**Hand-over after the customer visit: mobile wire saw frame**

A quarry service company that builds and mends its own field machines squares stone blocks on site with a loop of diamond wire. It wants a saw frame that hangs on the boom of its telehandlers. Wheels, wire and wire drive are its own and come later.

- Five frames a year, at no more than €90,000 each to build, telehandler excluded.
- Nominal cut: 5.0 m wide between the lower wheels' centres, 3.4 m deep. Width is set from the cab.
- Largest block: 4 m wide, 3 m high, lying on 300 mm bearers.
- Carried between benches: at most 4.5 m wide and 4.5 m high. Frame mass: 3 t at most.
- Each lower wheel's end carries 150 kg, doubled for shocks. All wheels are 40 mm wide and run in one plane.
- The wire runs at 1 kN and must stay tight through the whole cut. If it breaks, nothing may fly.
- The ground slopes up to 5° sideways.
- The telehandler (4 t) has a head 270 mm wide, with a 50 mm hook-on bar. A 50 mm lock pin sits 860 mm lower and 60 mm nearer the frame. It gives 200 bar, 60 L/min, and 24 V at 10 A.
- The wire drive needs 45 L/min through ISO 16028 size 12 couplers.
- If oil or current fails, hanging loads stay where they are. The sawyer needs an emergency stop 12 m from the cab.
- Stone slurry, rain and frost, every working day. Worn parts are changed in the quarry with hand tools.

We build it in our steel fabrication shop. The laser table takes sheets of 1.5 x 3 m, and five a year pays for no press tools or patterns.

The designer's answer:

**What the stone and the wire ask**

Each lower end sees 2 x 150 kg x 9.81 = 2.9 kN. About 0.8 t of frame hangs on each side (estimate). I let the tension device reach 1.6 kN in the wire, so that 1 kN is never marginal, and size the frame for that. The worst case for most pieces is full width, full depth and 8° of roll.

**Spreading to 5 m without tilting the columns**

| Choice | Option | Verdict |
|---|---|---|
| Width | Sliding crossbeam | 0.8 m of slideway each side, in slurry |
| | One swinging arm a side | Tilts the column by the 40° that it swings |
| | **Parallelogram a side** | Column stays upright; only pins and bushes wear |
| Depth | One-piece column | 3.4 m of stroke above the guide makes the frame over 5 m tall |
| | **Column with inner tube** | 1.64 + 1.76 m of stroke; 3.68 m from shoe to hood |
| Structure | Castings | Patterns for five a year |
| | **Cut plate and sawn sections** | No patterns; serves the €90,000 |

The links are 1315 mm between pins and swing from 5° to 45° from upright. The column centres stand 2 x (1519 + 1315 sin a) apart: 3.27 to 4.90 m. The price is 0.38 m of rise over the range, which the boom makes up.

With the frame level, the outer link pulls hardest at 5°: (10.8 kN x 1.08 m + 1.6 kN x 3.97 m) / 0.49 m = 37 kN. On two 50 x 40 bushes that is 9 MPa on average.

**A yoke that fits the laser table**

The yoke is two 12 mm plates, 210 mm apart, with 8 mm webs. With its tongue it would be 1.7 m high, so the tongue is cut separately and butt-welded on. The links' upper pins bear in 12 mm doublers, bored in line after welding. Shims at each boss take up the scatter of the welded gap.

**Following the ground**

The yoke rolls ±8° on a 110 mm spigot of 42CrMo4, in two 80 mm long bushes 328 mm apart. With the whole 2.2 t in the column plane, the front bush carries (21.6 x 0.51 + 5.9 x 0.69) / 0.328 = 46 kN, or 5.2 MPa. The spigot's shank sees 4.5 kN m at a 98.9 mm neck: 48 MPa. It is ground and chromed as a loose piece, then pinned into a welded sleeve, so no weld heat reaches its seats.

**Columns that run true in slurry**

The column is 200 x 150 x 8 box. Sawn box isn't straight or square enough for fixed guides, so its rollers sit on eccentric axles with ±2 mm of throw. At full depth the lower side pair carries (1.6 + 0.4) kN x 4645 / 878 = 10.6 kN. The column's own weight on the slope adds about 1 kN; the pair is rated at 14 kN if both rollers share evenly. The wheel sits 185 mm off centre and twists the column. If the other rollers took none of that, one side roller would get 11.6 / 2 + 2.0 x 185 / 87 = 10 kN, over its 7. So that share has to be worked out before release, and tested; if it is too uneven, stronger rollers must go in.

The inner tube, 150 x 120 x 6, leaves only 17 and 7 mm inside the column. No roller fits there, so its upper end runs on eight acetal pads, each set and changed through a plugged 34 mm opening in the column. The openings lie at four heights, so that the pads lose their wall only two at a time. Their plugs are pressed in by 0.06 mm, but 20 °C of cooling shrinks them by 34 mm x 0.0001 x 20 = 0.07 mm against the steel, so they are also bedded in butyl. At the lowest, the upper wheel's load, taken as a side pull, bends the column with 3.2 kN x 0.34 m / 222 cm³ = 5 MPa.

**Force at each axis**

Each powered axis is worked directly by a cylinder, at 200 bar unless noted. "Gives" is at the shortest lever, less a tenth for seals.

| Axis | Needs | Gives |
|---|---|---|
| Spread, 63/36, lever 346 mm at 45° | 10.8 kN x 1.05 m + 3.2 kN x 0.93 m = 14 kN m, rolled by 8° | 19 kN m |
| Roll, 80/45 at 130 bar, lever 504 mm | 2.9 x 2.45 + about 5 for 8° of tilt at full depth = 12 kN m | 20 kN m |
| Column up, 50/36 | about 0.4 t + 2.9 kN = 7 kN | 17 kN |
| Inner tube up, 50/40 | about 0.12 t + 2.9 kN = 4 kN | 13 kN |
| Wire tension, 40 mm bore, lever 101 to 121 mm on a 950 mm arm | 1 kN in the wire | 1.2 kN or more, before the weight of arm and wheel |

Pushing is another matter. The column cylinder at full stroke, taken as a bare 36 mm rod pinned over 2.87 m, buckles at about 20 kN. A port relief at 45 bar holds its push to 8.8 kN.

**Keeping the wire tight, and tame when it breaks**

An accumulator keeps pressure on the tension arm. Oil enters its cylinder at 1.5 L/min at most: 20 mm/s at the rod, under 0.2 m/s at the arm's wheel. A fixed screw tensioner would be cheaper, but can't follow a loop that grows by some 700 mm during the cut (estimate).

**Pieces**

| Pieces | Material | Process |
|---|---|---|
| Yoke, support, carriers, hoods, shoes | S355, 6 to 25 mm | Laser, bent, welded, painted |
| Links, columns, inner tubes, legs | S355 box | Sawn, drilled |
| Tube heads | S355, 50 mm | Plasma, tapped |
| Pivot bosses, roll housing, sleeve | S355 | Turned, finished after welding |
| Flagged pins, roll spigot | 42CrMo4 | Turned, ground, hard chromed |
| Roller axles, foot axles | 42CrMo4 | Turned, zinc plated |
| Roller guards | Stainless 304, 2 mm | Laser, rolled |
| Wear pads, plugs of their openings, hood rollers | Acetal | Turned |

Bent S355 plate asks for wide inside radii, and each web for a land beside it for its fillet weld. Cylinders, valves, guide rollers, bushes, sensors and safety relay are bought.

**Oil, current and stopping**

A load-sensing bank behind the yoke feeds eight cylinders and, with up to 50 L/min, the wire drive. With the drive at full flow, 10 L/min is left, or 21 mm/s on all four feeds. The feeds' hoses follow the outer links through clamps, with a loop at each pivot; those of the inner tubes go on to the column in a drag chain. Coils, sensors and relay draw about 9.5 A. Two stop buttons, one on a pendant with a 15 m lead, open every coil rail and the boom's enable loop.

**Assembly and service**

1. Weld in jigs, bore the seats, paint.
2. Pin the spigot into the yoke, slide it into the support and cap it; add the roll cylinder, valve bank and control box; hook all of it on the boom head and lock it.
3. Hang the links, then each carrier complete with its column, inner tube and their cylinders.
4. Fit the spread cylinders, the guide arms and the tension arm with its cylinder; lay hoses and cables; bleed and proof-load.

Each flagged pin comes out after one M12 screw. Bushes, pads and rollers can all be renewed.

**Check against the brief**

| Target | Verdict |
|---|---|
| 5.0 m between wheel centres | Missed: 4.90 m, though set from the cab as asked. The full 5.0 m takes 48° and 19 mm more cylinder stroke. The spread cylinders have it, 295 mm in all, but a 20 mm spacer ring inside holds them to 45° until clearances beyond are proved |
| 3.4 m deep | Met: 3.40 m |
| Block 4 x 3 m on bearers | Met in size: about 4.5 m free between the lower housings, and 3.40 m of stroke for 3 m. Reach at that height to be worked out from the telehandler's load chart, and tested against the load moment limiter |
| Carried 4.5 x 4.5 m | Met: 3.91 m wide, 3.97 m high with the shoes 0.29 m off the ground |
| 3 t | 2.2 t estimated; to be weighed |
| 150 kg, doubled | Cylinder forces met; the column's lower side rollers and the welded brackets to be worked out, then proof-loaded |
| Wheels in one plane | Met at feet, levers, guide arms, tension arm and upper wheel: 185 mm before the frame's middle. The upper wheel's hub has its flange at 185 - 20 = 165 mm and takes a flat wheel; 19 mm further forward, it would need one with a dished centre |
| Wire at 1 kN, tight throughout | Force not shown: the arm's weight takes about 0.1 kN of the 1.2 (estimate), and half its wheel's comes off too, so the company's wheel has to be weighed. Stored length to be tested |
| Broken wire | Arm under 0.2 m/s by calculation; whether hoods and shoes catch the wire's ends is to be tested. Missed at the wheels on levers, guide arms and tension arm: they are bare and must get covers too, whose shape has to be worked out from the company's wheels and the wire's run in every position |
| 5° slope | Met: ±8° |
| Telehandler's head, oil and current | Met: 276 mm between the guides for the 270 mm head, lock hole 860 mm below the hook and 60 mm nearer, valve bank for 200 bar and 60 L/min; current has only 0.5 A to spare |
| Drive, 45 L/min | Met: 50 L/min, through two such couplers |
| Loads stay up | Met on spread, roll and both feeds, by holding valves: about 130 bar of load against 250, 70 against 130 and 75 against 210; missed on the tension arm, which sinks as its accumulator empties. Its cylinder must get a valve that oil pressure holds open, as 0.5 A won't feed another coil; how the wire is slackened once it shuts has to be worked out |
| Stop at 12 m | Met: 15 m lead |
| Slurry and frost | Sealed rollers and dry bushes; to be tested |
| Hand tools in the quarry | Met for pins, rollers and pads. With the inner tube lowered by 125 to 245 mm, each pad in turn is screwed out through its opening; through a 10 mm key hole it could only be set, and a new one would take lifting gear. The new pad is screwed in below the wall's inside, and set with the tube moved on by 10 mm, where the key still reaches it and the opening's edge stops it. One opening in each column lies behind the drag chain, whose clamp is unscrewed first. Pressing bushes to be tried |
| €90,000 at five a year | Not costed, which must be done before release; plate, sawn box and bought cylinders serve it |

Weak spots, all still open:
- The bridge wall over the spread cylinders would come close to yield at 10 mm if an outside push opened their 250 bar valves (estimate). It is 20 mm thick, which keeps about 1.8 against yield where lifting gear usually asks for 1.5, and its edges are bevelled and welded 15 mm deep. Plate and welds still need a full sum, and it gets strain gauges on the first frame.
- The wire must be joined to length for each width. The buyer has to be asked whether that will do; if not, the tension arm must store more.
- The boom may move only with columns and tubes home. Whether the sawyers can work that way is a question for the buyer too.
- The support legs only prop the frame. It must be slung before it is unhitched. As 2.2 t topple if that is forgotten, it must get a floor stand that holds it upright unslung; the stand's footprint on a 5° slope has to be worked out.

**What could still fall, fly or fall short**

The model that follows lacks the spread beyond 45°, and also the floor stand, the wheel covers and the tension cylinder's valve. All four hold up its release.

design.py (build123d, millimetres) builds the pieces and their assembly, and ends with product, the parts list, where each made piece names the folder of its shop programs. Its other words: bodies: what moves as one, the first standing still; joins: how the copies of a body hold; joints: a tree, each at 0 in the pose drawn; stops: copies that meet at the end of a range; loops: pins that close a linkage; cables: drawn only; order: each copy with the way it comes from, and how far; show: about six seconds of the product at work; yearly: how many are made in a year; spec: the ratings, loads, sizes and flows of such a product; drives: what moves each axis; tools: tool points with their payload. Part 1 of 5:

FILE: design.py
import math
from collections import namedtuple

from build123d import *


# Stock
PLATE = 12  # yoke, doublers, lugs
MEDIUM = 10  # carriers, link cheeks
WEB = 8  # webs, flags, hoods, shoes
LIGHT = 6  # guide arms, caps, ribs
THIN = 4  # leg pads, keeper washers
HEAVY = 20  # forks
BEND_R = {2: 2, LIGHT: 14, WEB: 20, MEDIUM: 25, PLATE: 36}  # inside radius for each thickness
INSET = 14  # from a plate's edge to the middle of its web, a land for the fillet weld
WELD_GAP = 0.4  # on diameter, round a boss that is welded in
CLEARANCE = {4: 4.5, 6: 6.6, 8: 9, 10: 11, 12: 13.5, 16: 17.5, 20: 21}

# Pivots
PIN_D, RAM_PIN_D, PIN_PLAY, PIN_PROUD = 50, 30, 0.1, 2
PIN_L, LOCK_PIN_L, RAM_PIN_L, FEED_PIN_L, TRUNNION_PIN_L, TENSION_PIN_L = 260, 340, 112, 188, 72, 60  # below the flag
DIMPLE_D, DIMPLE_ANGLE = 18, 120  # in each pin's head
Flag = namedtuple("Flag", "hole large small pitch")
FLAG, RAM_FLAG = Flag(PIN_D, 34, 19, 65), Flag(RAM_PIN_D, 28, 17, 45)
FLAG_SCREW = 12
FORK_GAP = 210  # between the yoke's plates, and between a link's forks
BOSS_D, BOSS_L = 90, 201
Bush = namedtuple("Bush", "bore outer length flange lip")
PIVOT_BUSH = Bush(PIN_D, 55, 40, 63, 2)
ROLL_BUSH, ROLL_PLAY = Bush(110, 125, 80, 136, 5), 0.25
EYE_BUSH_D, EYE_BUSH_L = 34, 30  # in every ram's eye that swings on a 30 mm pin
PIVOT_SHIM, AXLE_SHIM = (50, 62, 2), (22, 32, 1)  # DIN 988 packs, from none to twice this, picked to suit each welded gap
WIRE_Y, WHEEL_W = 185, 40  # every wheel's seat lies in this plane, before the frame's middle

# Yoke, from the roll axis
ROLL_Z = 2560
OUTER_PIN, INNER_PIN, SPREAD_PIN = (900, 185), (435, -140), (51, -310)
HORN_PIN, HORN_RAM_PIN = (900, 725), (887, 605)
YOKE_TIP_R, HORN_R = 65, 62
YOKE_SHOULDER, HORN_FOOT, NECK = (355, 148), (600, 195), (229, -285)
TONGUE_Z, TONGUE_R = -820, 100
TONGUE_STUB_D, TONGUE_STUB_TIP = 55, (178, -754)
YOKE_FACE = FORK_GAP / 2 + PLATE
YOKE_WEB_L, YOKE_RIB_X = 355, 190
DOUBLER_R, DOUBLER_TAIL_R, DOUBLER_L = 55, 80, 115
DOUBLERS = [((-OUTER_PIN[0], OUTER_PIN[1]), -20), (OUTER_PIN, 152), ((-INNER_PIN[0], INNER_PIN[1]), 66), (INNER_PIN, 114)]  # pin, and the way its doubler and flag point
HORN_FLAG_ANGLE, HORN_RAM_FLAG_ANGLE = -96, 165
LASHING_AT = (574, 60)
BRIDGE_R, BRIDGE_Z, BRIDGE_FOOT = 100, -165, -365  # the raised plate over the spread rams' eyes
BRIDGE_WALL_R, BRIDGE_WALL_FOOT = 70, -280  # inside the wall under it, whose legs end above the eyes' pins
RAM_GAP = 86  # between the lugs of a ram's eye
SPREAD_Y = YOKE_FACE + RAM_GAP / 2
RAIL_X, RAIL_T, RAIL_TOP, RAIL_DEPTH, RAIL_HOLES, RAIL_THREAD = 167, 25, 860, 138, (395, 840), 20
TILT_SENSOR_AT, TILT_SENSOR_PITCH = (245, 40), 60
YOKE_CLAMP_AT, CLAMP_ANGLE = (600, 70), 35
ACCUMULATOR_AT, ACCUMULATOR_BLOCK, ACCUMULATOR_X, ACCUMULATOR_SCREWS = (870, 430), (160, 60, 40), 35, (-22, 70)  # behind the horn
SPIGOT_D, SPIGOT_SHOULDER, SPIGOT_END = 140, 137, 546
SLEEVE_BORE, SLEEVE_SEAT, SLEEVE_SEAT_L, SLEEVE_END = 90, 100, 134, 125  # holds the spigot's shank in the yoke
SHANK_L, SPIGOT_PIN_Y, SPIGOT_PIN_HOLE = 130, 35, 30.25
RELIEF_W, RELIEF_DEPTH = 4, 0.5  # for the grinding wheel, on both sides of the spigot's collar
CAP_D, CAP_SCREW_R, CAP_SCREWS = 185, 32, 3
ROLL_RANGE, ROLL_ARM, ROLL_ANCHOR_X = 8, 510, -450
ANCHOR_REACH, ANCHOR_MOUTH, ANCHOR_TOE, ANCHOR_BACK, ANCHOR_HALF, ANCHOR_DEPTH = 40, 34, 80, 125, 62, 138
STAY_DEPTH, TONGUE_RIB_L, DRAIN_D = 100, 250, 12  # stays, gussets and ribs lie in line with the anchors' roof and floor
KEEPER_D, KEEPER_THREAD = 37, 20

# Rear support, from the roll axis
SUPPORT_Y, SUPPORT_TOP, SUPPORT_FOOT, SUPPORT_GAP, HOOK_T = 270, 293, -845, 300, 15
HOUSING_D, HOUSING_BORE, HOUSING_FRONT, HOUSING_L = 160, 120, 142.5, 398
BULKHEAD_Y, NIPPLE_Y, NIPPLE_THREAD = 400, 240, 10  # both ring welds and the grease way lie between the bush seats
VRing = namedtuple("VRing", "seat height width")
FRONT_SEAL, REAR_SEAL, LIP_PRESS, RING_STRETCH = VRing(SPIGOT_D, 7, 15.5), VRing(HOUSING_D, 8, 18), 0.3, 0.025
HOOK_AT, HOOK_BAR_D, HOOK_PLAY, LOCK_AT = (680, 200), 50, 1, (620, -660)  # the telehandler's carriage: top bar and lock pin
CARRIAGE_HALF, CARRIAGE_HEEL = 135, 560
HITCH_STOP_Z, HITCH_STOP_H = -705, 90
HITCH_GUIDE_Y, HITCH_GUIDE_Z, HITCH_GUIDE_H, HITCH_FLARE = (490, 660, 760), -200, 200, 36
DECK_HALF, DECK_DEPTH = 315, 250
MAST_Y, MAST_DEPTH = 330, 60
MAST_LEFT = [(-205, SUPPORT_TOP + PLATE), (-345, 530), (-345, 645)]
MAST_RIGHT = [(55, SUPPORT_TOP + PLATE), (-125, 515), (-125, 645)]
BANK_AT, BANK_SCREWS, BANK_PITCH = (420, -166), (90, 518), 48
OUTLET_AT, OUTLET_SIZE, OUTLET_PITCH, OUTLET_SCREW_PITCH = (-208, 615), (120, 50, 44), 44, 100  # oil for the wire's drive, behind the mast
DECK_SLOT_Y, DECK_SLOT = 425, (80, 40)  # for its two hoses
FILTER_AT, FILTER_PITCH = (360, -410), 60  # the bowl comes off downward, clear of the control box
SENSOR_HUB_AT, SENSOR_HUB_PITCH, HOSE_HOLE_AT, HOSE_HOLE_D = (420, -170), 190, (500, -490), 70
BOX_AT, BOX_SIZE, BOX_WALL, BOX_FLOOR, BOX_LID, BOX_SCREWS = (425, -715), (200, 250, 130), 2, 4, 20, (230, 150)
BOARD_SIZE, BOARD_T, BOARD_Z = (150, 180), 1.6, 18
BOARD_SCREWS = [(-69, -84), (69, -84), (-69, 84), (69, 84), (69, -18), (69, 30), (-69, -40), (0, -72)]  # corners, and beside the plugs
GLAND_X, GLAND_Z, CLIP_AT = (-55, 0, 55), 75, (585, -755)
PLUG_Y, STOP_PLUG_AT, RELAY_PLUG_AT = -52, (56, -6), (52, 14)  # on the board
RELAY_Y, RELAY_Z, RELAY_SIZE, RELAY_PITCH, RELAY_TAB = 106, 10, (99, 22.5, 114), 114, 2  # in the box, beside the board

# Links, from the upper pin: x along the link, y outward
LINK_L, SPREAD, SPREAD_LEAST, SPREAD_MOST = 1315, 13, 5, 45
SPREAD_SPACER = 20  # a ring in each spread ram, drawn as part of its stop tube; without it the links reach 48 degrees
LINK_BOX = (120, 180, 8)
LINK_START, LINK_HALF, STRAP_HALF = 70, 58, 54
STRAP_TIP, STRAP_SHOULDER, STRAP_CREASE, PACKER_T = 590, 650, 760, 15
Link = namedtuple("Link", "end seam_out seam_in flare flag_angle")
OUTER_LINK, INNER_LINK = Link(1174, 1010, 1120, 3, 180), Link(1100, 900, 945, 5, 223)
ROD_PIN, ROD_FLAG_ANGLE = (1025, -110), 12
FORK_FACE = FORK_GAP / 2 + HEAVY
ROD_GAP = 2 * (SPREAD_Y - FORK_FACE)
ROD_WALL_AT, ROD_WALL_L, ROD_WALL_T = (1038, -61), 126, 25  # a flat bar that carries the rod lug on the fork, beside the eye
LINK_PAD_X, CLAMP_X = 560, (390, 510)
CLAMP_W, CLAMP_H, HOSE_LANES, LEAD_LANE = 106, 30, (14, 32), 46
HOSE, MAIN_HOSE, PIPE, LEAD, TRUNK, HARNESS, CORE = 14, 20, 15, 6, 12, 8, 3  # across: DN6, DN12, steel pipe 15L, sensor lead, multicores, 1.5 mm2

# Guide arms, from their hub on the inner link
HUB_X, HUB_D, HUB_CAP_D, HUB_PROUD, HUB_SPIGOT = 1170, 125, 135, 30, 19
HUB_TUBE_D, HUB_TUBE_WALL = 70, 10
STOP_HEAD_D, STOP_R, STOP_ANGLE, STOP_THREAD = 18, 50, 165, 24
INDEX_SCREW, INDEX_HOLE, INDEX_R, INDEX_THREAD, INDEX_ANGLES = 16, 17, 49, 30, (230, 280, 330)  # in the fork, a hole for each of the arm's settings
ARM_L, ARM_ANGLE, ARM_RANGE, ARM_GAP = 805, -14, 25, 58
ARM_TOP, ARM_KEEL = [(790, 24), (42, 49)], [(30, -59), (570, -82), (790, -24)]
EYE_D, EYE_L, LATCH_X = 56, 84, 730
ARM_Y = WIRE_Y + (WHEEL_W + EYE_L) / 2  # its wheel runs behind the eye
HUB_L = ARM_Y + ARM_GAP / 2 + LIGHT + HUB_PROUD - FORK_FACE
WASHER_D = 80

# Tension arm, from the horn pin
TENSION_L, TENSION_END, TENSION_ANGLE, TENSION_RANGE, TENSION_GAP = 950, 998, 205.5, 60, 64
TENSION_HALF, TENSION_LUG, TENSION_LUG_GAP, TENSION_PADS = 66, (457, 115), 32, (202, 388)
TENSION_LUG_R, TENSION_FLAG_ANGLE, PAD_D = 32, -25, 58
STUB_D, STUB_SEAT_D, STUB_BACK = 50, 40, 45
STUB_L = STUB_BACK + WIRE_Y + WHEEL_W / 2

# Carriers, from the column's middle at the lower front roller
CARRIER_INNER = (-1084, 114)
CARRIER_OUTER = (CARRIER_INNER[0] + OUTER_PIN[0] - INNER_PIN[0], CARRIER_INNER[1] + OUTER_PIN[1] - INNER_PIN[1])
CARRIER_GAP = 160
CARRIER_FACE = CARRIER_GAP / 2 + MEDIUM
GUIDE_HALF, GUIDE_WAIST, GUIDE_TOP, GUIDE_FOOT = 182, 122, 835, -133
CARRIER_BACK = [(-150, GUIDE_TOP), (-690, 492), (-846, 342)]
WINDOW_TOP, WINDOW_SILL = [(-125, 538), (-228, 538), (-633, 259)], [(-640, 190), (-292, 92), (-125, 92)]
OVAL_Z, OVAL_PITCH, OVAL = 352, 165, (67, 34)
WALL_X, WALL_L = 109, 625
ROLLER_D, ROLLER_BORE, ROLLER_HUB_D, ROLLER_PLAY = 85, 35, 42, 0.5
ROLLER_L = {"Wide": 105, "Middle": 70, "Short": 60}  # two on each axle, near the corners of the section
AXLE_PLAY, AXLE_SCREW, AXLE_THREAD = 0.05, 20, 42
AXLE_THROW, TOMMY_D = 2, 6  # a tommy bar turns the eccentric axle until its rollers bear, and its two screws clamp it
BAND_SCREW_AT = (110, 816)
FACE_ROLLER_Z, SIDE_ROLLER_Z = (0, 696), (-88, 790)
WIDE_SPAN = 227  # between the lugs of a front roller
ROLLER_WINDOW, ROLLER_STANDOFF = 72, 27.5
GUARD_T, GUARD_R, GUARD_FOOT, GUARD_SCREW_Z, GUARD_SCREW_IN, GUARD_HOLE, GUARD_PITCH = 2, 50, 80, 68, 34, 9, 13
FEED_Y, FEED_TOP_Z, FEED_FOOT_Z, FEED_STROKE, FEED_RAM_BACK = 230, 820, -410, 1640, 690
CHAIN_H, CHAIN_CLAMP, CHAIN_SCREW_PITCH, CHAIN_LANES = 28, (56, 64, 32), 32, (14, 26)
CHAIN_MAST_Y, CHAIN_MAST_FOOT, CHAIN_X, CHAIN_Z, RISER_X, RISER_Z = FEED_Y + 55, 745, 70, 1815, 170, 1080
LEG_PIVOT, LEG_ANGLE, LEG_LOCK, LEG_DROP = (-245, -156), 170, (76, -72), 6
LEG_SWING, LEG_EAR, LEG_EAR_R, LEG_STAY_PIN_D, LEG_STAY_EYE, LEG_STAY_W = 100, 160, 28, 20, (30, 4.5), 120
LEG_BOX, LEG_START, LEG_END, LEG_BOLTS = (120, 150, 6), -35, 865, (435, 795)
FOOT_BOX, FOOT_START, FOOT_END = (100, 130, 5), 40, 890
FOOT_BOLTS = (2 * LEG_BOLTS[0] - LEG_BOLTS[1], *LEG_BOLTS)  # both bolts also fit with the foot drawn out
M16_TUBE, M20_TUBE = (22, 2.5), (30, 4)  # welded into a hollow section, so that a bolt doesn't crush it
FOOT_SPACER_L, LEG_SLEEVE_L = LEG_BOX[1] - 2 * LEG_BOX[2] - 0.6, CARRIER_GAP - 0.6
STRAP_X, STRAP_W, STRAP_T, STRAP_TOP, STRAP_TAIL = 240, 60, 2.5, -254.5, 200
LEVER_IN, LEVER_OUT = [(-513, 440), (-420, 872)], [(-388, 490), (-376, 640), (-346, 872)]
LEVER_SCREWS = [(-420, 581), (-448, 583), (-423, 505), (-430, 477), (-475, 465), (-482, 438)]
LEVER_HEAD_AT, LEVER_HEAD, LEVER_STUB_D, LEVER_STUB_Z = (-383, 872), (74, 115, 70), 30, 88

# Columns, from the same origin as the carriers
COLUMN_BOX, COLUMN_FOOT, COLUMN_TOP = (200, 150, 8), -155, 2675
TUBE_BOX, TUBE_FOOT, TUBE_TOP, TUBE_STROKE = (150, 120, 6), -600, 2615, 1760
LOW_GAP = COLUMN_BOX[1] - 2 * COLUMN_BOX[2]
LOW_FOOT, LOW_FACE_Z, LOW_SIDE_Z, LOW_WALL_L = -428, -292, -382, 175
TUBE_HEAD, TUBE_HEAD_OPENING, TUBE_HEAD_T = (170, 120), (116, 88), 50
WEAR_PAD_D, WEAR_PAD_PITCH, WEAR_PAD_TIGHT, WEAR_PAD_KEY, WEAR_PAD_PLAY = 30, 2, 0.2, 8, 0.1
WEAR_PAD_L, WEAR_PAD_OFF = (32, 22), (24, 38)  # on the sides and on the faces, each way from the column's weld seam
KEY_HOLE_Z, KEY_HOLE_D = ((2475, 2515), (2435, 2395)), 34  # each pad is set and changed through an opening of its own, in the column's sides and faces
PAD_PLUG_L, PAD_PLUG_FLANGE, PAD_PLUG_TIGHT = 7, (40, 2), 0.06  # it ends short of the wall's inside, where the pads run, and is bedded in butyl, as frost takes its grip
FOOT_AXLE_Z, FOOT_AXLE_D, FOOT_COLLAR_D, FOOT_SEAT_D = -455, 40, 60, 50
FOOT_AXLE_TIP = WIRE_Y + WHEEL_W / 2
EYE_SPACER = (50, 4)
SHOE_Z, SHOE_R, SHOE_TOP, SHOE_SCREW_Y, SHOE_SCREW_Z = -500, 205, -552, (-28, 12), -575
SHOE_GAP = FOOT_AXLE_TIP + 5 - TUBE_BOX[1] / 2 - WEB
SIDE_ARM, SIDE_ARM_Z, SIDE_ARM_H = [(TUBE_BOX[0] / 2, 30), (175, 30), (230, -140), (320, -140)], -520, 50
RAM_FLANGE, RAM_FLANGE_SCREWS = (160, 110, 18), (124, 80)
HEAD_FOOT, HEAD_TOP, HEAD_W, HEAD_REACH = 2502, 2642, 190, 85
HEAD_SCREWS = [(x, 2520 + 25 * row) for x in (-60, 60) for row in range(4)]
WHEEL_HUB_Z, WHEEL_HUB_D, WHEEL_HUB_SCREWS, WHEEL_HUB_SEAT = 2735, 160, (70, 70), 34
ROCKER_ROLLERS = [(0, 2668), (100, 2627)]
HOOD_PIVOT, HOOD_SLOT_R, HOOD_RANGE, HOOD_BOLT = (-47, 2520), 90, 15, 16
COLUMN_CLAMP_Z = 2630
HOOD_Z, HOOD_R, HOOD_Y, HOOD_GAP = 2710, 190, -92, 180
HOOD_LUG_R, HOOD_LUG_W, HOOD_ROLLER_R, HOOD_ROLLER_ANGLES = 325, 100, 255, (20, 68, 112, 160)
HOOD_ROLLER_D, HOOD_ROLLER_BORE, HOOD_ROLLER_L, SPACER_D, SPACER_L = 60, 18, 28, 55, 36

# Telehandler: a bought machine, of which only the outside is drawn; y from the frame's middle
VEHICLE_X, AXLE_Y, WHEELBASE, TRACK = 100, 4200, 3070, 1980
TYRE_R, TYRE_W, RIM_R, TYRE_LUGS = 650, 450, 320, 18
BEAM_Y, BEAM_DEPTH, STABILISER_PINS = 3200, 300, [(830, 430), (796, 733)]
STABILISER_RAM, STABILISER_RAM_D, BEAM_SEAM_Z, CHASSIS_LUG = [(816, 830), (945, 1440)], 60, 636, (-335, 1280)
BOOM_PIVOT, BOOM_ANGLE, BOOM_RANGE, REACH_RANGE = (8300, 1900), 6, (-2, 60), (-1500, 1000)
HEAD_PIVOT, TILT_RANGE = (950, 1950), (-60, 8)
LIFT_FOOT, LIFT_EYE = (7750, 820), (6400, 1780)
TILT_FOOT, TILT_EYE, REACH_PINS = (1750, 2560), (845, 2335), (220, 4920)
COUPLERS = {"pressure": (1, 1230, 2330), "return": (-1, 1230, 2330), "power": (1, 1160, 2210), "load signal": (-1, 1160, 2210)}  # side, y, z
PENDANT_AT, PENDANT_SIZE, PENDANT_PITCH, PENDANT_SOCKET_AT = (1000, 1560), (80, 160, 70), 80, (650, 1450)  # on the cab's back wall
CHASSIS_HALF, VEHICLE_PIN, BOOM_RAM_PIN, BOOM_RAM_GAP, NOSE_HALF = 265, 80, 60, 160, 100

PAYLOAD_KG = 150  # at each column's foot
OIL_BAR, BOOM_BAR = 200, 250  # at the boom's couplers, and in its own cylinders
ROLL_BAR, FEED_BAR, TUBE_BAR = 130, 45, 35  # reliefs: both ways of the roll ram, and the push of the slender feed rams
TENSION_FLOW = 1.5  # L/min into the tension ram at most: 10 degrees a second


def polar(r, angle, centre=(0, 0)):
    return centre[0] + r * math.cos(math.radians(angle)), centre[1] + r * math.sin(math.radians(angle))


def turn(point, angle, centre=(0, 0)):
    """A point of a frame that lies at centre and is turned by angle."""
    return polar(point[1], angle + 90, polar(point[0], angle, centre))


def heading(a, b):
    return math.degrees(math.atan2(b[1] - a[1], b[0] - a[0]))


def towards(a, b, distance):
    return polar(distance, heading(a, b), a)


def across(points):
    """The right half of an outline, from below, and its mirror image."""
    return [*points, *[(-p[0], *p[1:]) for p in reversed(points)]]


def across_z(points):
    """Points at one end of a half section, and those at the other."""
    return [*[(p[0], -p[1], *p[2:]) for p in points], *reversed(points)]


def grid(width, height, centre=(0, 0)):
    return [(centre[0] + i * width / 2, centre[1] + j * height / 2) for i in (-1, 1) for j in (-1, 1)]


def spread_length(angle):
    return math.dist(SPREAD_PIN, turn(ROD_PIN, angle - 90, INNER_PIN))


def roll_length(angle):
    return math.dist((ROLL_ANCHOR_X, -ROLL_ARM), polar(ROLL_ARM, angle - 90))


def tension_length(angle):
    return math.dist(HORN_RAM_PIN, turn(TENSION_LUG, TENSION_ANGLE - angle, HORN_PIN))


def lift_length(angle):
    return math.dist(LIFT_FOOT, turn((LIFT_EYE[0] - BOOM_PIVOT[0], LIFT_EYE[1] - BOOM_PIVOT[1]), -angle, BOOM_PIVOT))


def tilt_length(angle):
    return math.dist(TILT_FOOT, turn((TILT_EYE[0] - HEAD_PIVOT[0], TILT_EYE[1] - HEAD_PIVOT[1]), -angle, HEAD_PIVOT))


# Rams: lengths from pin to pin; front is the barrel's end, eyes are (pin, width), valve is the place of its valve block, unless that is on its flange.
# A barrel that reaches back past its pin hangs in a trunnion
Ram = namedtuple("Ram", "bore rod tube closed posed open front base_eye rod_eye pin_axis valve back", defaults=[0])
RAM_BASE, RAM_PISTON, RAM_GLAND = 36, 36, 44
TRUNNION_COLLAR, TRUNNION_SOCKET = (80, 60), 2 * EYE_BUSH_L + 2
VALVE, VALVE_PAD, VALVE_SCREW_PITCH, VALVE_PORT_PITCH = (90, 60, 40), 16, 66, 30
TUBE_RAM_L = COLUMN_TOP + PLATE - FOOT_AXLE_Z
FEED_RAM_L = FEED_TOP_Z - FEED_FOOT_Z
SPREAD_RAM = Ram(63, 36, 75, *map(spread_length, (SPREAD_LEAST, SPREAD, SPREAD_MOST)), 735, (RAM_PIN_D, RAM_GAP - 1), (RAM_PIN_D, ROD_GAP - 1), "Z", 390)
ROLL_RAM = Ram(80, 45, 95, *map(roll_length, (-ROLL_RANGE, 0, ROLL_RANGE)), 320, (RAM_PIN_D, RAM_GAP - 1), (RAM_PIN_D, RAM_GAP - 1), "Y", 180)
TENSION_RAM = Ram(40, 25, 52, *map(tension_length, (0, 0, TENSION_RANGE)), 330, (RAM_PIN_D, FORK_GAP - 1), (RAM_PIN_D, TENSION_LUG_GAP - 1), "Z", 215)
FEED_RAM = Ram(50, 36, 62, FEED_RAM_L, FEED_RAM_L, FEED_RAM_L + FEED_STROKE, FEED_RAM_L - 60, (RAM_PIN_D, WIDE_SPAN - 1), (RAM_PIN_D, CARRIER_GAP - 1), "Y", 300, FEED_RAM_BACK)
TUBE_RAM = Ram(50, 40, 62, TUBE_RAM_L, TUBE_RAM_L, TUBE_RAM_L + TUBE_STROKE, TUBE_RAM_L - 350, None, (FOOT_AXLE_D, 64), "Z", None)
LIFT_RAM = Ram(180, 100, 210, *map(lift_length, (BOOM_RANGE[0], 0, BOOM_RANGE[1])), 1450, *[(VEHICLE_PIN, BOOM_RAM_GAP - 1)] * 2, "Z", None)
REACH_RAM_L = REACH_PINS[1] - REACH_PINS[0]
REACH_RAM = Ram(100, 63, 115, REACH_RAM_L + REACH_RANGE[0], REACH_RAM_L, REACH_RAM_L + REACH_RANGE[1], 3000, *[(BOOM_RAM_PIN, BOOM_RAM_GAP - 1)] * 2, "Z", None)
TILT_RAM = Ram(125, 63, 145, *map(tilt_length, (TILT_RANGE[1], 0, TILT_RANGE[0])), 740, (BOOM_RAM_PIN, BOOM_RAM_GAP - 1), (BOOM_RAM_PIN, 2 * NOSE_HALF), "Z", None)


# ---------------------------------------------------------------- features that many pieces share

Round = namedtuple("Round", "x y r")  # a circle that an outline wraps; r is negative where it is hollow
BASE = (Align.CENTER, Align.CENTER, Align.MIN)
TOP = (Align.CENTER, Align.CENTER, Align.MAX)


def tangent(a, b):
    """The ends of the straight from one corner or Round to the next, anticlockwise."""
    ra, rb = (n.r if isinstance(n, Round) else 0 for n in (a, b))
    way = heading(a, b) - math.degrees(math.asin((rb - ra) / math.dist(a[:2], b[:2])))
    return polar(ra, way - 90, a), polar(rb, way - 90, b)


def outline(*nodes):
    """A face through corners (x, y), filleted corners (x, y, radius) and Rounds, anticlockwise."""
    straights = [tangent(a, b) for a, b in zip(nodes, nodes[1:] + nodes[:1])]
    turns = []
    for node, before, after in zip(nodes, straights[-1:] + straights, straights):
        way_in, swing = heading(*before), (heading(*after) - heading(*before) + 180) % 360 - 180
        if isinstance(node, Round):
            swing = swing % math.copysign(360, node.r)
            turns.append((before[1], polar(node.r, way_in + swing / 2 - 90, node), after[0]))
        elif len(node) == 3:
            r, back = math.copysign(node[2], swing), node[2] * math.tan(math.radians(abs(swing) / 2))
            start = polar(-back, way_in, node)
            turns.append((start, polar(r, way_in + swing / 2 - 90, polar(r, way_in + 90, start)), polar(back, way_in + swing, node)))
        else:
            turns.append((node,))
    with BuildSketch(mode=Mode.PRIVATE) as face:
        with BuildLine():
            for here, following in zip(turns, turns[1:] + turns[:1]):
                if len(here) == 3:
                    ThreePointArc(*here)
                if math.dist(here[-1], following[0]) > 1e-6:
                    Line(here[-1], following[0])
        make_face()
    return face.sketch


def inset(path, distance):
    """A path moved to its left; a third number at a corner is kept."""
    ways = [heading(a, b) for a, b in zip(path, path[1:])]
    moved = []
    for point, before, after in zip(path, ways[:1] + ways, ways + ways[-1:]):
        half = ((after - before + 180) % 360 - 180) / 2
        moved.append((*polar(distance / math.cos(math.radians(half)), before + half + 90, point), *point[2:]))
    return moved


def bent_section(path, t):
    """Sheet of thickness t along a middle line; a third number at a corner is its inside radius, if not the usual one."""
    sides = []
    for hand in (-1, 1):
        side = inset(path, hand * t / 2)
        for k in range(1, len(path) - 1):
            left = (heading(path[k], path[k + 1]) - heading(path[k - 1], path[k])) % 360 < 180
            radius = path[k][2] if len(path[k]) == 3 else BEND_R[t]
            side[k] = (*side[k][:2], radius if left == (hand > 0) else radius + t)
        sides += side[::-hand]
    return outline(*sides)


def arc_slot(centre, radius, start, swing, width):
    with BuildSketch(mode=Mode.PRIVATE) as slot:
        SlotArc(CenterArc(centre, radius, start, swing), width)
    return slot.sketch


def grid_corners(width, height, centre=(0, 0), r=None):
    x, y = centre
    return [(x + i * width / 2, y + j * height / 2, *([r] if r else [])) for i, j in ((-1, -1), (1, -1), (1, 1), (-1, 1))]


def oblong(width, height, centre=(0, 0), r=None):
    return outline(*grid_corners(width, height, centre, r))


def disc(d):
    with BuildSketch(mode=Mode.PRIVATE) as face:
        Circle(d / 2)
    return face.sketch


def ovals(centres):
    with BuildSketch(mode=Mode.PRIVATE) as faces:
        with Locations(*centres):
            Ellipse(*OVAL)
    return faces.sketch


def plate(t, profile, holes=None, windows=()):
    """A flat plate about its middle plane; holes is {diameter: [centres]}."""
    with BuildPart() as part:
        with BuildSketch():
            add(profile)
            for window in windows:
                add(window, mode=Mode.SUBTRACT)
            for d, centres in (holes or {}).items():
                with Locations(*centres):
                    Circle(d / 2, mode=Mode.SUBTRACT)
        extrude(amount=t / 2, both=True)
    return part.part


def strip(path, t, width):
    """A bent strip that stands on the XY plane, half of its width to each side."""
    return plate(width, bent_section(path, t))


def box_section(size, start, end, plane, holes=()):
    """Hollow section along the plane's normal; holes are (diameter, centre, direction, through both walls)."""
    width, height, wall = size
    with BuildPart() as part:
        with BuildSketch(plane.offset(start)):
            RectangleRounded(width, height, 2 * wall)
            RectangleRounded(width - 2 * wall, height - 2 * wall, wall, mode=Mode.SUBTRACT)
        extrude(amount=end - start)
        for d, centre, direction, both in holes:
            with BuildSketch(Plane(centre, z_dir=direction)):
                Circle(d / 2)
            extrude(amount=max(width, height), both=both, mode=Mode.SUBTRACT)
    return part.part


def tube_hole(tube):
    return tube[0] + 0.25


def tube_length(d, wall, length):
    return plate(length, disc(d), {d - 2 * wall: [(0, 0)]})


def turned(*profile):
    """A half section (radius, z) revolved about Z."""
    with BuildPart() as part:
        with BuildSketch(Plane.XZ):
            add(outline(*profile))
        revolve(axis=Axis.Z)
    return part.part


def shank(d, low, high, low_edge=1, high_edge=1):
    """The outside of a round with both ends chamfered, from below."""
    return [(d / 2 - low_edge, low), (d / 2, low + low_edge), (d / 2, high - high_edge), (d / 2 - high_edge, high)]


def bushed(outside, bore, bush):
    """A sleeve with a seat for a bush at each end."""
    low, high, seat = outside[0][1], outside[-1][1], bush.outer / 2
    inside = [(seat + 1, 0), (seat, 1), (seat, bush.length), (bore / 2, bush.length)]
    return turned(*outside, *[(r, high - z) for r, z in inside], *[(r, low + z) for r, z in reversed(inside)])


def shim(size):
    bore, outside, t = size
    return plate(t, disc(outside), {bore: [(0, 0)]})


def tap_drill(d):
    return {4: 3.3, 6: 5, 8: 6.8, 10: 8.5, 12: 10.2, 16: 14, 20: 17.5}[d]


def drill_depth(d, thread):
    return thread + round(4 * (d - tap_drill(d)))


def tapped(d, thread, face, way=-1):
    """The half section of a blind tapped hole, from the face to the drill's point."""
    core, depth = tap_drill(d) / 2, drill_depth(d, thread)
    return [(r, face + way * z) for r, z in ((d / 2, 0), (d / 2, thread), (core, thread), (core, depth), (0, depth + core * math.tan(math.radians(20))))]


def blind_thread(d, thread):
    """What a blind tapped hole takes away below z = 0."""
    return turned(*reversed(tapped(d, thread, 0)), (0, 0))


# ---------------------------------------------------------------- pivots


def pin_outside(d, length):
    return shank(d - PIN_PLAY, -length, WEB + PIN_PROUD, 3, 0.5)


DIMPLE_DEPTH = DIMPLE_D / 2 / math.tan(math.radians(DIMPLE_ANGLE / 2))


def pin(d, length):
    """Ground, hard chromed and polished where the bushes run."""
    top = WEB + PIN_PROUD
    return turned((0, -length), *pin_outside(d, length), (DIMPLE_D / 2, top), (0, top - DIMPLE_DEPTH))


def flag(size):
    return plate(WEB, outline(Round(0, 0, size.large), Round(size.pitch, 0, size.small)), {size.hole + 0.2: [(0, 0)], CLEARANCE[FLAG_SCREW]: [(size.pitch, 0)]})


def make_pivot_pin():
    return pin(PIN_D, PIN_L)


def make_lock_pin():
    return pin(PIN_D, LOCK_PIN_L)


def make_ram_pin():
    return pin(RAM_PIN_D, RAM_PIN_L)


def make_long_ram_pin():
    return pin(RAM_PIN_D, PIN_L)


def make_feed_pin():
    return pin(RAM_PIN_D, FEED_PIN_L)


def make_trunnion_pin():
    return pin(RAM_PIN_D, TRUNNION_PIN_L)


def make_tension_pin():
    return pin(RAM_PIN_D, TENSION_PIN_L)  # its flag lies behind the lugs


def make_keeper_washer():
    return plate(THIN, disc(KEEPER_D), {CLEARANCE[FLAG_SCREW]: [(0, 0)]})


def make_pivot_flag():
    return flag(FLAG)


def make_ram_flag():
    return flag(RAM_FLAG)


BOSS_OUTSIDE, BOSS_HOLE = shank(BOSS_D, -BOSS_L / 2, BOSS_L / 2, 0.5, 0.5), BOSS_D + WELD_GAP


def make_pivot_boss():
    r, half = PIVOT_BUSH.outer / 2, BOSS_L / 2
    return turned((r + 1, -half), *BOSS_OUTSIDE, (r + 1, half), (r, half - 1), (r, 1 - half))


# ---------------------------------------------------------------- yoke

YOKE_NODES = [
    (-NECK[0], NECK[1]), NECK, Round(*INNER_PIN, YOKE_TIP_R), Round(*OUTER_PIN, YOKE_TIP_R), Round(*HORN_PIN, HORN_R), (*HORN_FOOT, 30), (*YOKE_SHOULDER, 300),
    (-YOKE_SHOULDER[0], YOKE_SHOULDER[1], 300), Round(-OUTER_PIN[0], OUTER_PIN[1], YOKE_TIP_R), Round(-INNER_PIN[0], INNER_PIN[1], YOKE_TIP_R),
]  # fmt: skip
YOKE_PINS = [*DOUBLERS, (HORN_PIN, HORN_FLAG_ANGLE)]
YOKE_HOLES = {PIN_D + 2: [at for at, _ in YOKE_PINS], RAM_PIN_D + 2: [HORN_RAM_PIN]}  # the pins bear in the doublers
HORN_RAM_SCREW = polar(RAM_FLAG.pitch, HORN_RAM_FLAG_ANGLE, HORN_RAM_PIN)
TONGUE_END = Round(0, TONGUE_Z, TONGUE_R)
TONGUE_EDGE = tangent(TONGUE_END, NECK)
SPREAD_PINS = across([SPREAD_PIN])
TILT_SENSOR_SCREWS = [(TILT_SENSOR_AT[0] + i * TILT_SENSOR_PITCH / 2, TILT_SENSOR_AT[1]) for i in (-1, 1)]

ACCUMULATOR_HOLES = [(ACCUMULATOR_AT[0] + x, ACCUMULATOR_AT[1]) for x in ACCUMULATOR_SCREWS]


def make_yoke_front():
    screw_tips = [HORN_RAM_SCREW, *[polar(FLAG.pitch, angle, at) for at, angle in YOKE_PINS]]
    return plate(PLATE, outline(*YOKE_NODES), YOKE_HOLES | {14: screw_tips})


def make_yoke_rear():
    return plate(PLATE, outline(*YOKE_NODES), YOKE_HOLES | {SPIGOT_D + WELD_GAP: [(0, 0)], 6: TILT_SENSOR_SCREWS, 8: across([YOKE_CLAMP_AT]) + ACCUMULATOR_HOLES})


def make_yoke_tongue():
    # Butt-welded under the yoke plate, as both together are wider than the laser's table
    drain = (0, TONGUE_Z - TONGUE_R + INSET + WEB / 2 + DRAIN_D / 2 + 1)
    return plate(PLATE, outline(TONGUE_END, NECK, (-NECK[0], NECK[1])), {RAM_PIN_D: SPREAD_PINS, DRAIN_D: [drain]})


def make_tongue_rib():
    return plate(WEB, oblong(TONGUE_RIB_L, FORK_GAP))  # shares the roll ram's moment between both plates


YOKE_TOP = YOKE_SHOULDER[1] - INSET + WEB / 2
SPIGOT_PIN_HOLES = {RAM_PIN_D: (0, YOKE_TOP, -SPIGOT_PIN_Y), FLAG_SCREW: (RAM_FLAG.pitch, YOKE_TOP, -SPIGOT_PIN_Y)}


def make_yoke_top_web():
    horn, wing = tangent(*YOKE_NODES[4:6]), tangent(*YOKE_NODES[7:9])
    with BuildPart() as part:
        add(strip(inset([towards(HORN_FOOT, horn[0], 220), HORN_FOOT, YOKE_SHOULDER, wing[0], towards(*wing, 440)], INSET), WEB, FORK_GAP))
        for d, centre in SPIGOT_PIN_HOLES.items():
            with Locations(Plane(centre, z_dir=(0, 1, 0))):
                Cylinder(d / 2, 3 * WEB, mode=Mode.SUBTRACT)  # for the spigot's cross pin and its screw
    return part.part


def make_yoke_neck_web():
    return strip(inset([towards(*TONGUE_EDGE, 32), NECK, towards(*tangent(*YOKE_NODES[1:3]), 125)], INSET), WEB, FORK_GAP)


def make_tongue_web():
    x, z = towards(*TONGUE_EDGE, 30)
    tip = (0, z - x * math.tan(math.radians(heading(*TONGUE_EDGE))), TONGUE_R - INSET - WEB / 2)
    return strip(inset([(-x, z), tip, (x, z)], INSET), WEB, FORK_GAP)


NECK_LEAN = 90 - heading(*TONGUE_EDGE)
NECK_FACE = inset(list(TONGUE_EDGE), INSET - WEB / 2)[0]
TONGUE_STUB_X = NECK_FACE[0] + (TONGUE_STUB_TIP[1] - NECK_FACE[1]) * math.tan(math.radians(NECK_LEAN))
TONGUE_STUB_L = TONGUE_STUB_TIP[0] - TONGUE_STUB_X


def make_tongue_stub():
    with BuildPart() as part:
        with Locations((0, 0, TONGUE_STUB_L)):
            Cylinder(TONGUE_STUB_D / 2, TONGUE_STUB_L + TONGUE_STUB_D, align=TOP)
        split(bisect_by=Plane.XY.rotated((NECK_LEAN, 0, 0)))
    return part.part


def make_yoke_web():
    return plate(WEB, oblong(YOKE_WEB_L, FORK_GAP))


def make_yoke_rib():
    return plate(WEB, oblong(YOKE_WEB_L, FORK_GAP), {90: [(-95, 0), (95, 0)]})


def make_pivot_doubler():
    # Front and rear doubler are tacked on one mandrel, welded, and then bored in line
    return plate(PLATE, outline(Round(0, 0, DOUBLER_R), Round(DOUBLER_L, 0, DOUBLER_TAIL_R)), {PIN_D: [(0, 0)], FLAG_SCREW: [(FLAG.pitch, 0)]})


def make_horn_doubler():
    ram_pin, ram_screw = [(p[0] - HORN_PIN[0], p[1] - HORN_PIN[1]) for p in (HORN_RAM_PIN, HORN_RAM_SCREW)]
    holes = {PIN_D: [(0, 0)], RAM_PIN_D: [ram_pin], FLAG_SCREW: [polar(FLAG.pitch, HORN_FLAG_ANGLE), ram_screw]}
    return plate(PLATE, outline(Round(0, 0, DOUBLER_R), Round(*ram_pin, DOUBLER_TAIL_R - 8)), holes)


def make_ram_bridge():
    profile = outline((-BRIDGE_R, BRIDGE_FOOT, 45), (BRIDGE_R, BRIDGE_FOOT, 45), Round(0, BRIDGE_Z, BRIDGE_R))
    return plate(PLATE, profile, {RAM_PIN_D: SPREAD_PINS, FLAG_SCREW: [polar(RAM_FLAG.pitch, 90, at) for at in SPREAD_PINS]})


def make_bridge_wall():
    r = BRIDGE_WALL_R + HEAVY / 2
    return strip(across([(r, BRIDGE_WALL_FOOT), (r, BRIDGE_Z + r, BRIDGE_WALL_R)]), HEAVY, RAM_GAP)  # bevelled outside, for welds 15 mm deep


def make_slide_rail():
    with BuildPart() as part:
        with BuildSketch():
            add(outline((0, -80), (50, -80), (RAIL_DEPTH, 140, 60), (RAIL_DEPTH, RAIL_TOP), (0, RAIL_TOP)))
        extrude(amount=RAIL_T / 2, both=True)
        with Locations(*[Plane((0, z, 0), z_dir=(-1, 0, 0)) for z in RAIL_HOLES]):
            add(blind_thread(10, RAIL_THREAD), mode=Mode.SUBTRACT)
    return part.part


SLEEVE_L, SLEEVE_PIN_Z = FORK_GAP / 2 + SLEEVE_END, FORK_GAP / 2 + SPIGOT_PIN_Y
SLEEVE_OUTSIDE, SLEEVE_LEAD = shank(SPIGOT_D, 0, SLEEVE_L), 2


def make_roll_sleeve():
    r, seat, bottom = SLEEVE_BORE / 2, SLEEVE_SEAT / 2, SLEEVE_L - SLEEVE_SEAT_L
    with BuildPart() as part:  # welded between the yoke's plates, and then bored and drilled
        add(turned((r, 0), *SLEEVE_OUTSIDE, (seat + SLEEVE_LEAD, SLEEVE_L), (seat, SLEEVE_L - SLEEVE_LEAD), (seat, bottom), (r, bottom)))
        with Locations((0, 0, SLEEVE_PIN_Z)):
            Cylinder(RAM_PIN_D / 2, 2 * SPIGOT_D, rotation=(90, 0, 0), mode=Mode.SUBTRACT)
    return part.part


SPIGOT_FRONT = SLEEVE_END - SHANK_L
SPIGOT_PIN_Z, SPIGOT_STEP, SPIGOT_L = [y - SPIGOT_FRONT for y in (SPIGOT_PIN_Y, SPIGOT_SHOULDER, SPIGOT_END)]
SHANK_D, JOURNAL_D = SLEEVE_SEAT - PIN_PLAY, ROLL_BUSH.bore - ROLL_PLAY
SPIGOT_OUTSIDE = [
    *shank(SHANK_D, 0, SHANK_L, 3)[:2], (SHANK_D / 2, SHANK_L), *shank(SPIGOT_D, SHANK_L, SPIGOT_STEP, 0.5, 0.5),
    (JOURNAL_D / 2, SPIGOT_STEP), *shank(JOURNAL_D, SPIGOT_STEP, SPIGOT_L, 0, 3)[2:],
]  # fmt: skip
CAP_HOLES = [polar(CAP_SCREW_R, 90 + 360 * k / CAP_SCREWS) for k in range(CAP_SCREWS)]
CAP_THREAD = 30


def make_roll_spigot():
    """Ground between centres, hard chromed and polished as a loose piece, and then pinned into the yoke's sleeve. It runs in grease between two V-rings."""
    with BuildPart() as part:
        add(turned((0, 4), (2.3, 0), *SPIGOT_OUTSIDE, (2.3, SPIGOT_L), (0, SPIGOT_L - 4)))
        for d, z in ((SHANK_D, SHANK_L - RELIEF_W / 2), (JOURNAL_D, SPIGOT_STEP + RELIEF_W / 2)):
            with Locations((0, 0, z)):
                add(tube_length(d + 2, 1 + RELIEF_DEPTH, RELIEF_W), mode=Mode.SUBTRACT)
        with Locations((0, 0, SPIGOT_PIN_Z)):
            Cylinder(SPIGOT_PIN_HOLE / 2, SPIGOT_D, rotation=(90, 0, 0), mode=Mode.SUBTRACT)
        with Locations(*[(*at, SPIGOT_L) for at in CAP_HOLES]):
            add(blind_thread(16, CAP_THREAD), mode=Mode.SUBTRACT)
    return part.part


def make_roll_cap():
    return plate(PLATE, disc(CAP_D), {CLEARANCE[16]: CAP_HOLES})


def make_anchor_wall():
    return strip([(-ANCHOR_REACH, ANCHOR_HALF), (ANCHOR_BACK, ANCHOR_HALF), (ANCHOR_BACK, -ANCHOR_HALF - INSET)], PLATE, ANCHOR_DEPTH)


def make_anchor_floor():
    """Its foot runs on under the inner lug, past the ram's eye."""
    back, base, lug = ANCHOR_BACK - PLATE / 2, ANCHOR_DEPTH / 2, ANCHOR_DEPTH / 2 - (SUPPORT_Y - YOKE_FACE - RAM_GAP) / 2
    foot = [(-ANCHOR_TOE, base), (-ANCHOR_TOE, base - LIGHT), (-PLATE, lug), (ANCHOR_MOUTH, lug, LIGHT)]
    return plate(PLATE, outline((ANCHOR_MOUTH, -base), (back, -base), (back, base), *foot))


def make_anchor_lug():
    back, top, relief = ANCHOR_BACK - PLATE / 2, ANCHOR_HALF - PLATE / 2, BEND_R[PLATE]
    profile = outline((-ANCHOR_REACH, -top, 30), (back, -top), (back, top - relief), (back - relief, top), (-ANCHOR_REACH, top))
    return plate(PLATE, profile, {RAM_PIN_D: [(0, 0)], FLAG_SCREW: [(RAM_FLAG.pitch, 0)]})


# ---------------------------------------------------------------- rear support

HOUSING_HOLE, SUPPORT_SIDE = HOUSING_D + WELD_GAP, SUPPORT_GAP / 2 + HOOK_T
FILTER_SCREWS = [(FILTER_AT[0] + i * FILTER_PITCH / 2, FILTER_AT[1]) for i in (-1, 1)]


def make_support_face():
    crown = [(180, -120, 60), (355, 100, 60), (355, SUPPORT_TOP - 14), (DECK_HALF, SUPPORT_TOP - 14), (DECK_HALF, SUPPORT_TOP)]
    filter_arm = [(180, -505, 10), (470, -505, 10), (470, -365, 10), (180, -365, 10)]
    tip = ROLL_ANCHOR_X - ANCHOR_BACK - INSET
    ram_arm = [(-180, -390, 20), (tip, -425, 20), (tip, -600, 10), (-180, -630, 20)]
    profile = outline((-180, SUPPORT_FOOT, 10), (180, SUPPORT_FOOT, 10), *filter_arm, *across(crown), *ram_arm)
    return plate(PLATE, profile, {HOUSING_HOLE: [(0, 0)], CLEARANCE[8]: FILTER_SCREWS}, [oblong(170, 84, (15, -ROLL_ARM), 30)])


def make_support_stay():
    return plate(PLATE, oblong(SUPPORT_GAP, STAY_DEPTH))


def make_anchor_gusset():
    root, tip = -SUPPORT_SIDE, ROLL_ANCHOR_X - ANCHOR_BACK - PLATE / 2
    return plate(PLATE, outline((tip, 0), (root, 0), (root, STAY_DEPTH), (ROLL_ANCHOR_X, STAY_DEPTH, 60), (tip, 25)))

def make_hook_plate():
    front, y, z, r = SUPPORT_Y + PLATE, HOOK_AT[0], HOOK_AT[1] - HOOK_PLAY, HOOK_BAR_D / 2 + HOOK_PLAY
    hook = [(590, 20, 100), (y - r, z - 90, 30), Round(y, z, -r), (y + r, z - 50), (y + 70, z - 50, 15), (y + 95, z + 30, 40), (y + 50, SUPPORT_TOP, 40)]
    profile = outline((front, SUPPORT_FOOT), (540, SUPPORT_FOOT, 60), Round(*LOCK_AT, 75), (560, -420, 150), *hook, (front, SUPPORT_TOP))
    holes = {PIN_D: [LOCK_AT], FLAG_SCREW: [polar(FLAG.pitch, 110, LOCK_AT)], 10: grid(*BANK_SCREWS, BANK_AT), HOSE_HOLE_D: [HOSE_HOLE_AT]}
    holes[6] = [*grid(*BOX_SCREWS, BOX_AT), CLIP_AT, *[(SENSOR_HUB_AT[0], SENSOR_HUB_AT[1] + i * SENSOR_HUB_PITCH / 2) for i in (-1, 1)]]
    return plate(HOOK_T, profile, holes)


def make_support_bulkhead():
    return plate(PLATE, oblong(SUPPORT_GAP, 560), {HOUSING_HOLE: [(0, 100)], 140: [(0, -140)]})


def make_support_tie():
    return plate(PLATE, oblong(SUPPORT_GAP, 200), {90: [(0, 0)]})


def make_hitch_stop():
    # Hung on its hooks, the frame comes to rest here on the carriage's heel, with the lock holes in line
    return plate(HEAVY, oblong(SUPPORT_GAP, HITCH_STOP_H))


def make_hitch_guide():
    x, (root, bend, tip) = (SUPPORT_GAP - PLATE) / 2, HITCH_GUIDE_Y
    return strip([(x, root), (x, bend), (x + HITCH_FLARE, tip)], PLATE, HITCH_GUIDE_H)  # leads the carriage in, to 3 a side


def make_support_deck():
    slot = oblong(*DECK_SLOT, (OUTLET_AT[0], DECK_SLOT_Y - SUPPORT_Y), 15)
    return plate(PLATE, outline(*across([(DECK_HALF, 0), (DECK_HALF, 140, 30), (200, DECK_DEPTH, 30)])), windows=[slot])


HOUSING_OUTSIDE = shank(HOUSING_D, 0, HOUSING_L)
NIPPLE_SEAT = Plane((0, -HOUSING_D / 2, NIPPLE_Y - HOUSING_FRONT), z_dir=(0, -1, 0))


def make_roll_housing():
    with BuildPart() as part:  # its seats are finished after welding
        add(bushed(HOUSING_OUTSIDE, HOUSING_BORE, ROLL_BUSH))
        with Locations(NIPPLE_SEAT):
            Cylinder(GREASE_NIPPLE_D / 2, NIPPLE_THREAD, align=TOP, mode=Mode.SUBTRACT)
            Cylinder(tap_drill(6) / 2, HOUSING_D / 2, align=TOP, mode=Mode.SUBTRACT)
    return part.part


OUTLET_SCREWS = [(OUTLET_AT[0] + i * OUTLET_SCREW_PITCH / 2, OUTLET_AT[1]) for i in (-1, 1)]


def make_mast_plate():
    return plate(LIGHT, outline(*MAST_RIGHT, *reversed(MAST_LEFT)), {8: OUTLET_SCREWS})


def mast_flange(edge, way):
    """Stands on the mast plate's edge, and stops short of the deck, where water runs off."""
    return strip(inset([towards(*edge[:2], 25), *edge[1:]], way * 10), LIGHT, MAST_DEPTH)


def make_mast_left_flange():
    return mast_flange(MAST_LEFT, -1)


def make_mast_right_flange():
    return mast_flange(MAST_RIGHT, 1)


def make_coupling_plate():
    # Takes the ISO 8434-1 bulkhead unions, 6L (M12 x 1.5) over 10L (M16 x 1.5), that come with the wire's drive unit
    return plate(LIGHT, oblong(MAST_RIGHT[2][0] - MAST_LEFT[2][0], 66, r=4), {d: [(-43 + 31 * k, z) for k in range(4)] for d, z in ((13, 14), (17, -14))})


# ---------------------------------------------------------------- links

LINK_FACE = LINK_BOX[1] / 2


def make_outer_tube():
    return box_section(LINK_BOX, LINK_START, OUTER_LINK.end, Plane.YZ, [(8, (x, 0, 0), (0, 0, -1), False) for x in CLAMP_X])


def make_inner_tube():
    return box_section(LINK_BOX, LINK_START, INNER_LINK.end, Plane.YZ)


def make_link_cap():
    return plate(LIGHT, oblong(LINK_BOX[0] - 8, LINK_BOX[1] - 8, r=12), {8: [(0, 0)]})


def make_link_cheek():
    return plate(MEDIUM, outline(Round(0, 0, LINK_HALF), (290, -STRAP_HALF), (340, 0, 20), (290, STRAP_HALF)), {BOSS_HOLE: [(0, 0)]})


def seam(link, y):
    """Where the slanted seam between strap and fork lies along a link."""
    return (link.seam_out + link.seam_in) / 2 + (link.seam_out - link.seam_in) * y / (2 * LINK_HALF)


def strap(link, side):
    """Lies on the tube up to its crease, then flares out to the fork; side -1 is the mirror image."""
    radius, flare = BEND_R[MEDIUM], math.radians(link.flare)
    axis = Axis((STRAP_CREASE, 0, LINK_FACE + MEDIUM + radius), (0, -1, 0))
    root = axis.position + Vector(math.sin(flare), 0, -math.cos(flare)) * (MEDIUM + radius)
    inner, outer = [(seam(link, y) - root.X) / math.cos(flare) - 0.1 for y in (-STRAP_HALF, STRAP_HALF)]
    with BuildPart() as part:
        with BuildSketch(Plane.XY.offset(LINK_FACE)):
            add(outline((STRAP_TIP, 0, 20), (STRAP_SHOULDER, -STRAP_HALF), (STRAP_CREASE, -STRAP_HALF), (STRAP_CREASE, STRAP_HALF), (STRAP_SHOULDER, STRAP_HALF)))
        extrude(amount=MEDIUM)
        revolve(part.faces().sort_by(Axis.X)[-1], axis, link.flare)
        with BuildSketch(Plane(root, (math.cos(flare), 0, math.sin(flare)), (-math.sin(flare), 0, math.cos(flare)))):
            add(outline((0, -STRAP_HALF), (inner, -STRAP_HALF), (outer, STRAP_HALF), (0, STRAP_HALF)))
        extrude(amount=MEDIUM)
        if side < 0:
            mirror(about=Plane.XY, mode=Mode.REPLACE)
    return part.part


def make_outer_strap_a():
    return strap(OUTER_LINK, 1)


def make_outer_strap_b():
    return strap(OUTER_LINK, -1)


def make_inner_strap_a():
    return strap(INNER_LINK, 1)


def make_inner_strap_b():
    return strap(INNER_LINK, -1)


def packer(link):
    half = LINK_BOX[0] / 2 - 2 * LINK_BOX[2]
    return plate(PACKER_T, outline((seam(link, -half) + 15, -half), (link.end - 8, -half), (link.end - 8, half), (seam(link, half) + 15, half)))


def make_outer_packer():
    return packer(OUTER_LINK)


def make_inner_packer():
    return packer(INNER_LINK)


def fork_screw(link):
    return polar(FLAG.pitch, link.flag_angle, (LINK_L, 0))


def make_outer_fork():
    profile = outline((OUTER_LINK.seam_in, -LINK_HALF), Round(LINK_L, 0, LINK_HALF + 4), (OUTER_LINK.seam_out, LINK_HALF))
    return plate(HEAVY, profile, {PIN_D: [(LINK_L, 0)], FLAG_SCREW: [fork_screw(OUTER_LINK)]})


STOP_SLOT_W = STOP_HEAD_D + 0.5


def make_inner_fork():
    nose = [(1402, 138, 8), (1300, LINK_HALF, 100)]
    profile = outline((INNER_LINK.seam_in, -LINK_HALF), (968, -66), Round(*ROD_PIN, 38), (1345, -68, 50), (1376, 0, 50), *nose, (INNER_LINK.seam_out, LINK_HALF))
    holes = {PIN_D: [(LINK_L, 0), (HUB_X, 0)], RAM_PIN_D: [ROD_PIN], FLAG_SCREW: [fork_screw(INNER_LINK)]}
    holes[INDEX_HOLE] = [polar(INDEX_R, angle, (HUB_X, 0)) for angle in INDEX_ANGLES]
    return plate(HEAVY, profile, holes, [arc_slot((HUB_X, 0), STOP_R, STOP_ANGLE, ARM_RANGE, STOP_SLOT_W)])


def make_hub_tube():
    return tube_length(HUB_TUBE_D, HUB_TUBE_WALL, FORK_GAP)


def make_rod_lug():
    profile = outline((962, -40, 10), (972, -128, 15), (1020, -158, 25), (1112, -128, 15), (1112, -40, 10))
    return plate(PLATE, profile, {RAM_PIN_D: [ROD_PIN], FLAG_SCREW: [polar(RAM_FLAG.pitch, ROD_FLAG_ANGLE, ROD_PIN)]})


def make_rod_lug_wall():
    return plate(ROD_WALL_T, oblong(ROD_WALL_L, ROD_GAP))  # 7 mm fillets all round, at fork and lug


def make_link_pad():
    return plate(MEDIUM, disc(PAD_D), {12: [(0, 0)]})


# ---------------------------------------------------------------- guide arms and tension arm

HUB_OUTSIDE = [
    *shank(PIN_D - PIN_PLAY, -HUB_SPIGOT, 0)[:2], (PIN_D / 2 - PIN_PLAY / 2, 0), *shank(HUB_D, 0, HUB_L)[:2], (HUB_D / 2, HUB_L - 16), *shank(HUB_CAP_D, HUB_L - 16, HUB_L, 1, 5),
]  # fmt: skip
HUB_THREAD = 46
ARM_STEP = ARM_RANGE / (len(INDEX_ANGLES) - 1)
HUB_INDEX_HOLES = [polar(INDEX_R, hand * (angle - k * ARM_STEP - STOP_ANGLE)) for k, angle in enumerate(INDEX_ANGLES) for hand in (1, -1)]  # for either side


def make_arm_hub():
    with BuildPart() as part:
        add(turned(*reversed(tapped(AXLE_SCREW, HUB_THREAD, -HUB_SPIGOT, 1)), *HUB_OUTSIDE, (0, HUB_L)))
        with Locations(Plane((STOP_R, 0, 0), z_dir=(0, 0, -1))):
            add(blind_thread(12, STOP_THREAD), mode=Mode.SUBTRACT)
        with Locations(*[Plane((*centre, 0), z_dir=(0, 0, -1)) for centre in HUB_INDEX_HOLES]):
            add(blind_thread(INDEX_SCREW, INDEX_THREAD), mode=Mode.SUBTRACT)
    return part.part


def make_arm_side():
    return plate(LIGHT, outline(*ARM_KEEL, *ARM_TOP), {HUB_D + WELD_GAP: [(0, 0)], EYE_D + WELD_GAP: [(ARM_L, 0)]})


ARM_TOP_WEB = inset([towards(*ARM_TOP, 15), towards(*ARM_TOP[::-1], 15)], 9)


def make_arm_top_web():
    return plate(LIGHT, oblong(math.dist(*ARM_TOP_WEB), ARM_GAP))


def make_arm_keel_web():
    return strip(inset([towards(*ARM_KEEL[:2], 20), ARM_KEEL[1], towards(*ARM_KEEL[:0:-1], 20)], 9), LIGHT, ARM_GAP)


EYE_OUTSIDE = shank(EYE_D, -EYE_L / 2, EYE_L / 2, 1.5, 1.5)


def make_arm_eye():
    return turned((AXLE_SCREW / 2, -EYE_L / 2), *EYE_OUTSIDE, (AXLE_SCREW / 2, EYE_L / 2))


def make_arm_latch():
    return plate(WEB, outline((-20, 0), (20, 0), (20, 62, 12), (-20, 62, 12)), {14: [(0, 42)]})


def make_axle_washer():
    return plate(PLATE, disc(WASHER_D), {CLEARANCE[AXLE_SCREW]: [(0, 0)]})


TENSION_WEB_Y = TENSION_HALF - INSET - 2


def make_tension_side():
    profile = outline(Round(0, 0, HORN_R), (TENSION_END, -TENSION_HALF, 8), (TENSION_END, TENSION_HALF, 8))
    return plate(WEB, profile, {BOSS_HOLE: [(0, 0)], STUB_D + WELD_GAP: [(TENSION_L, 0)]})
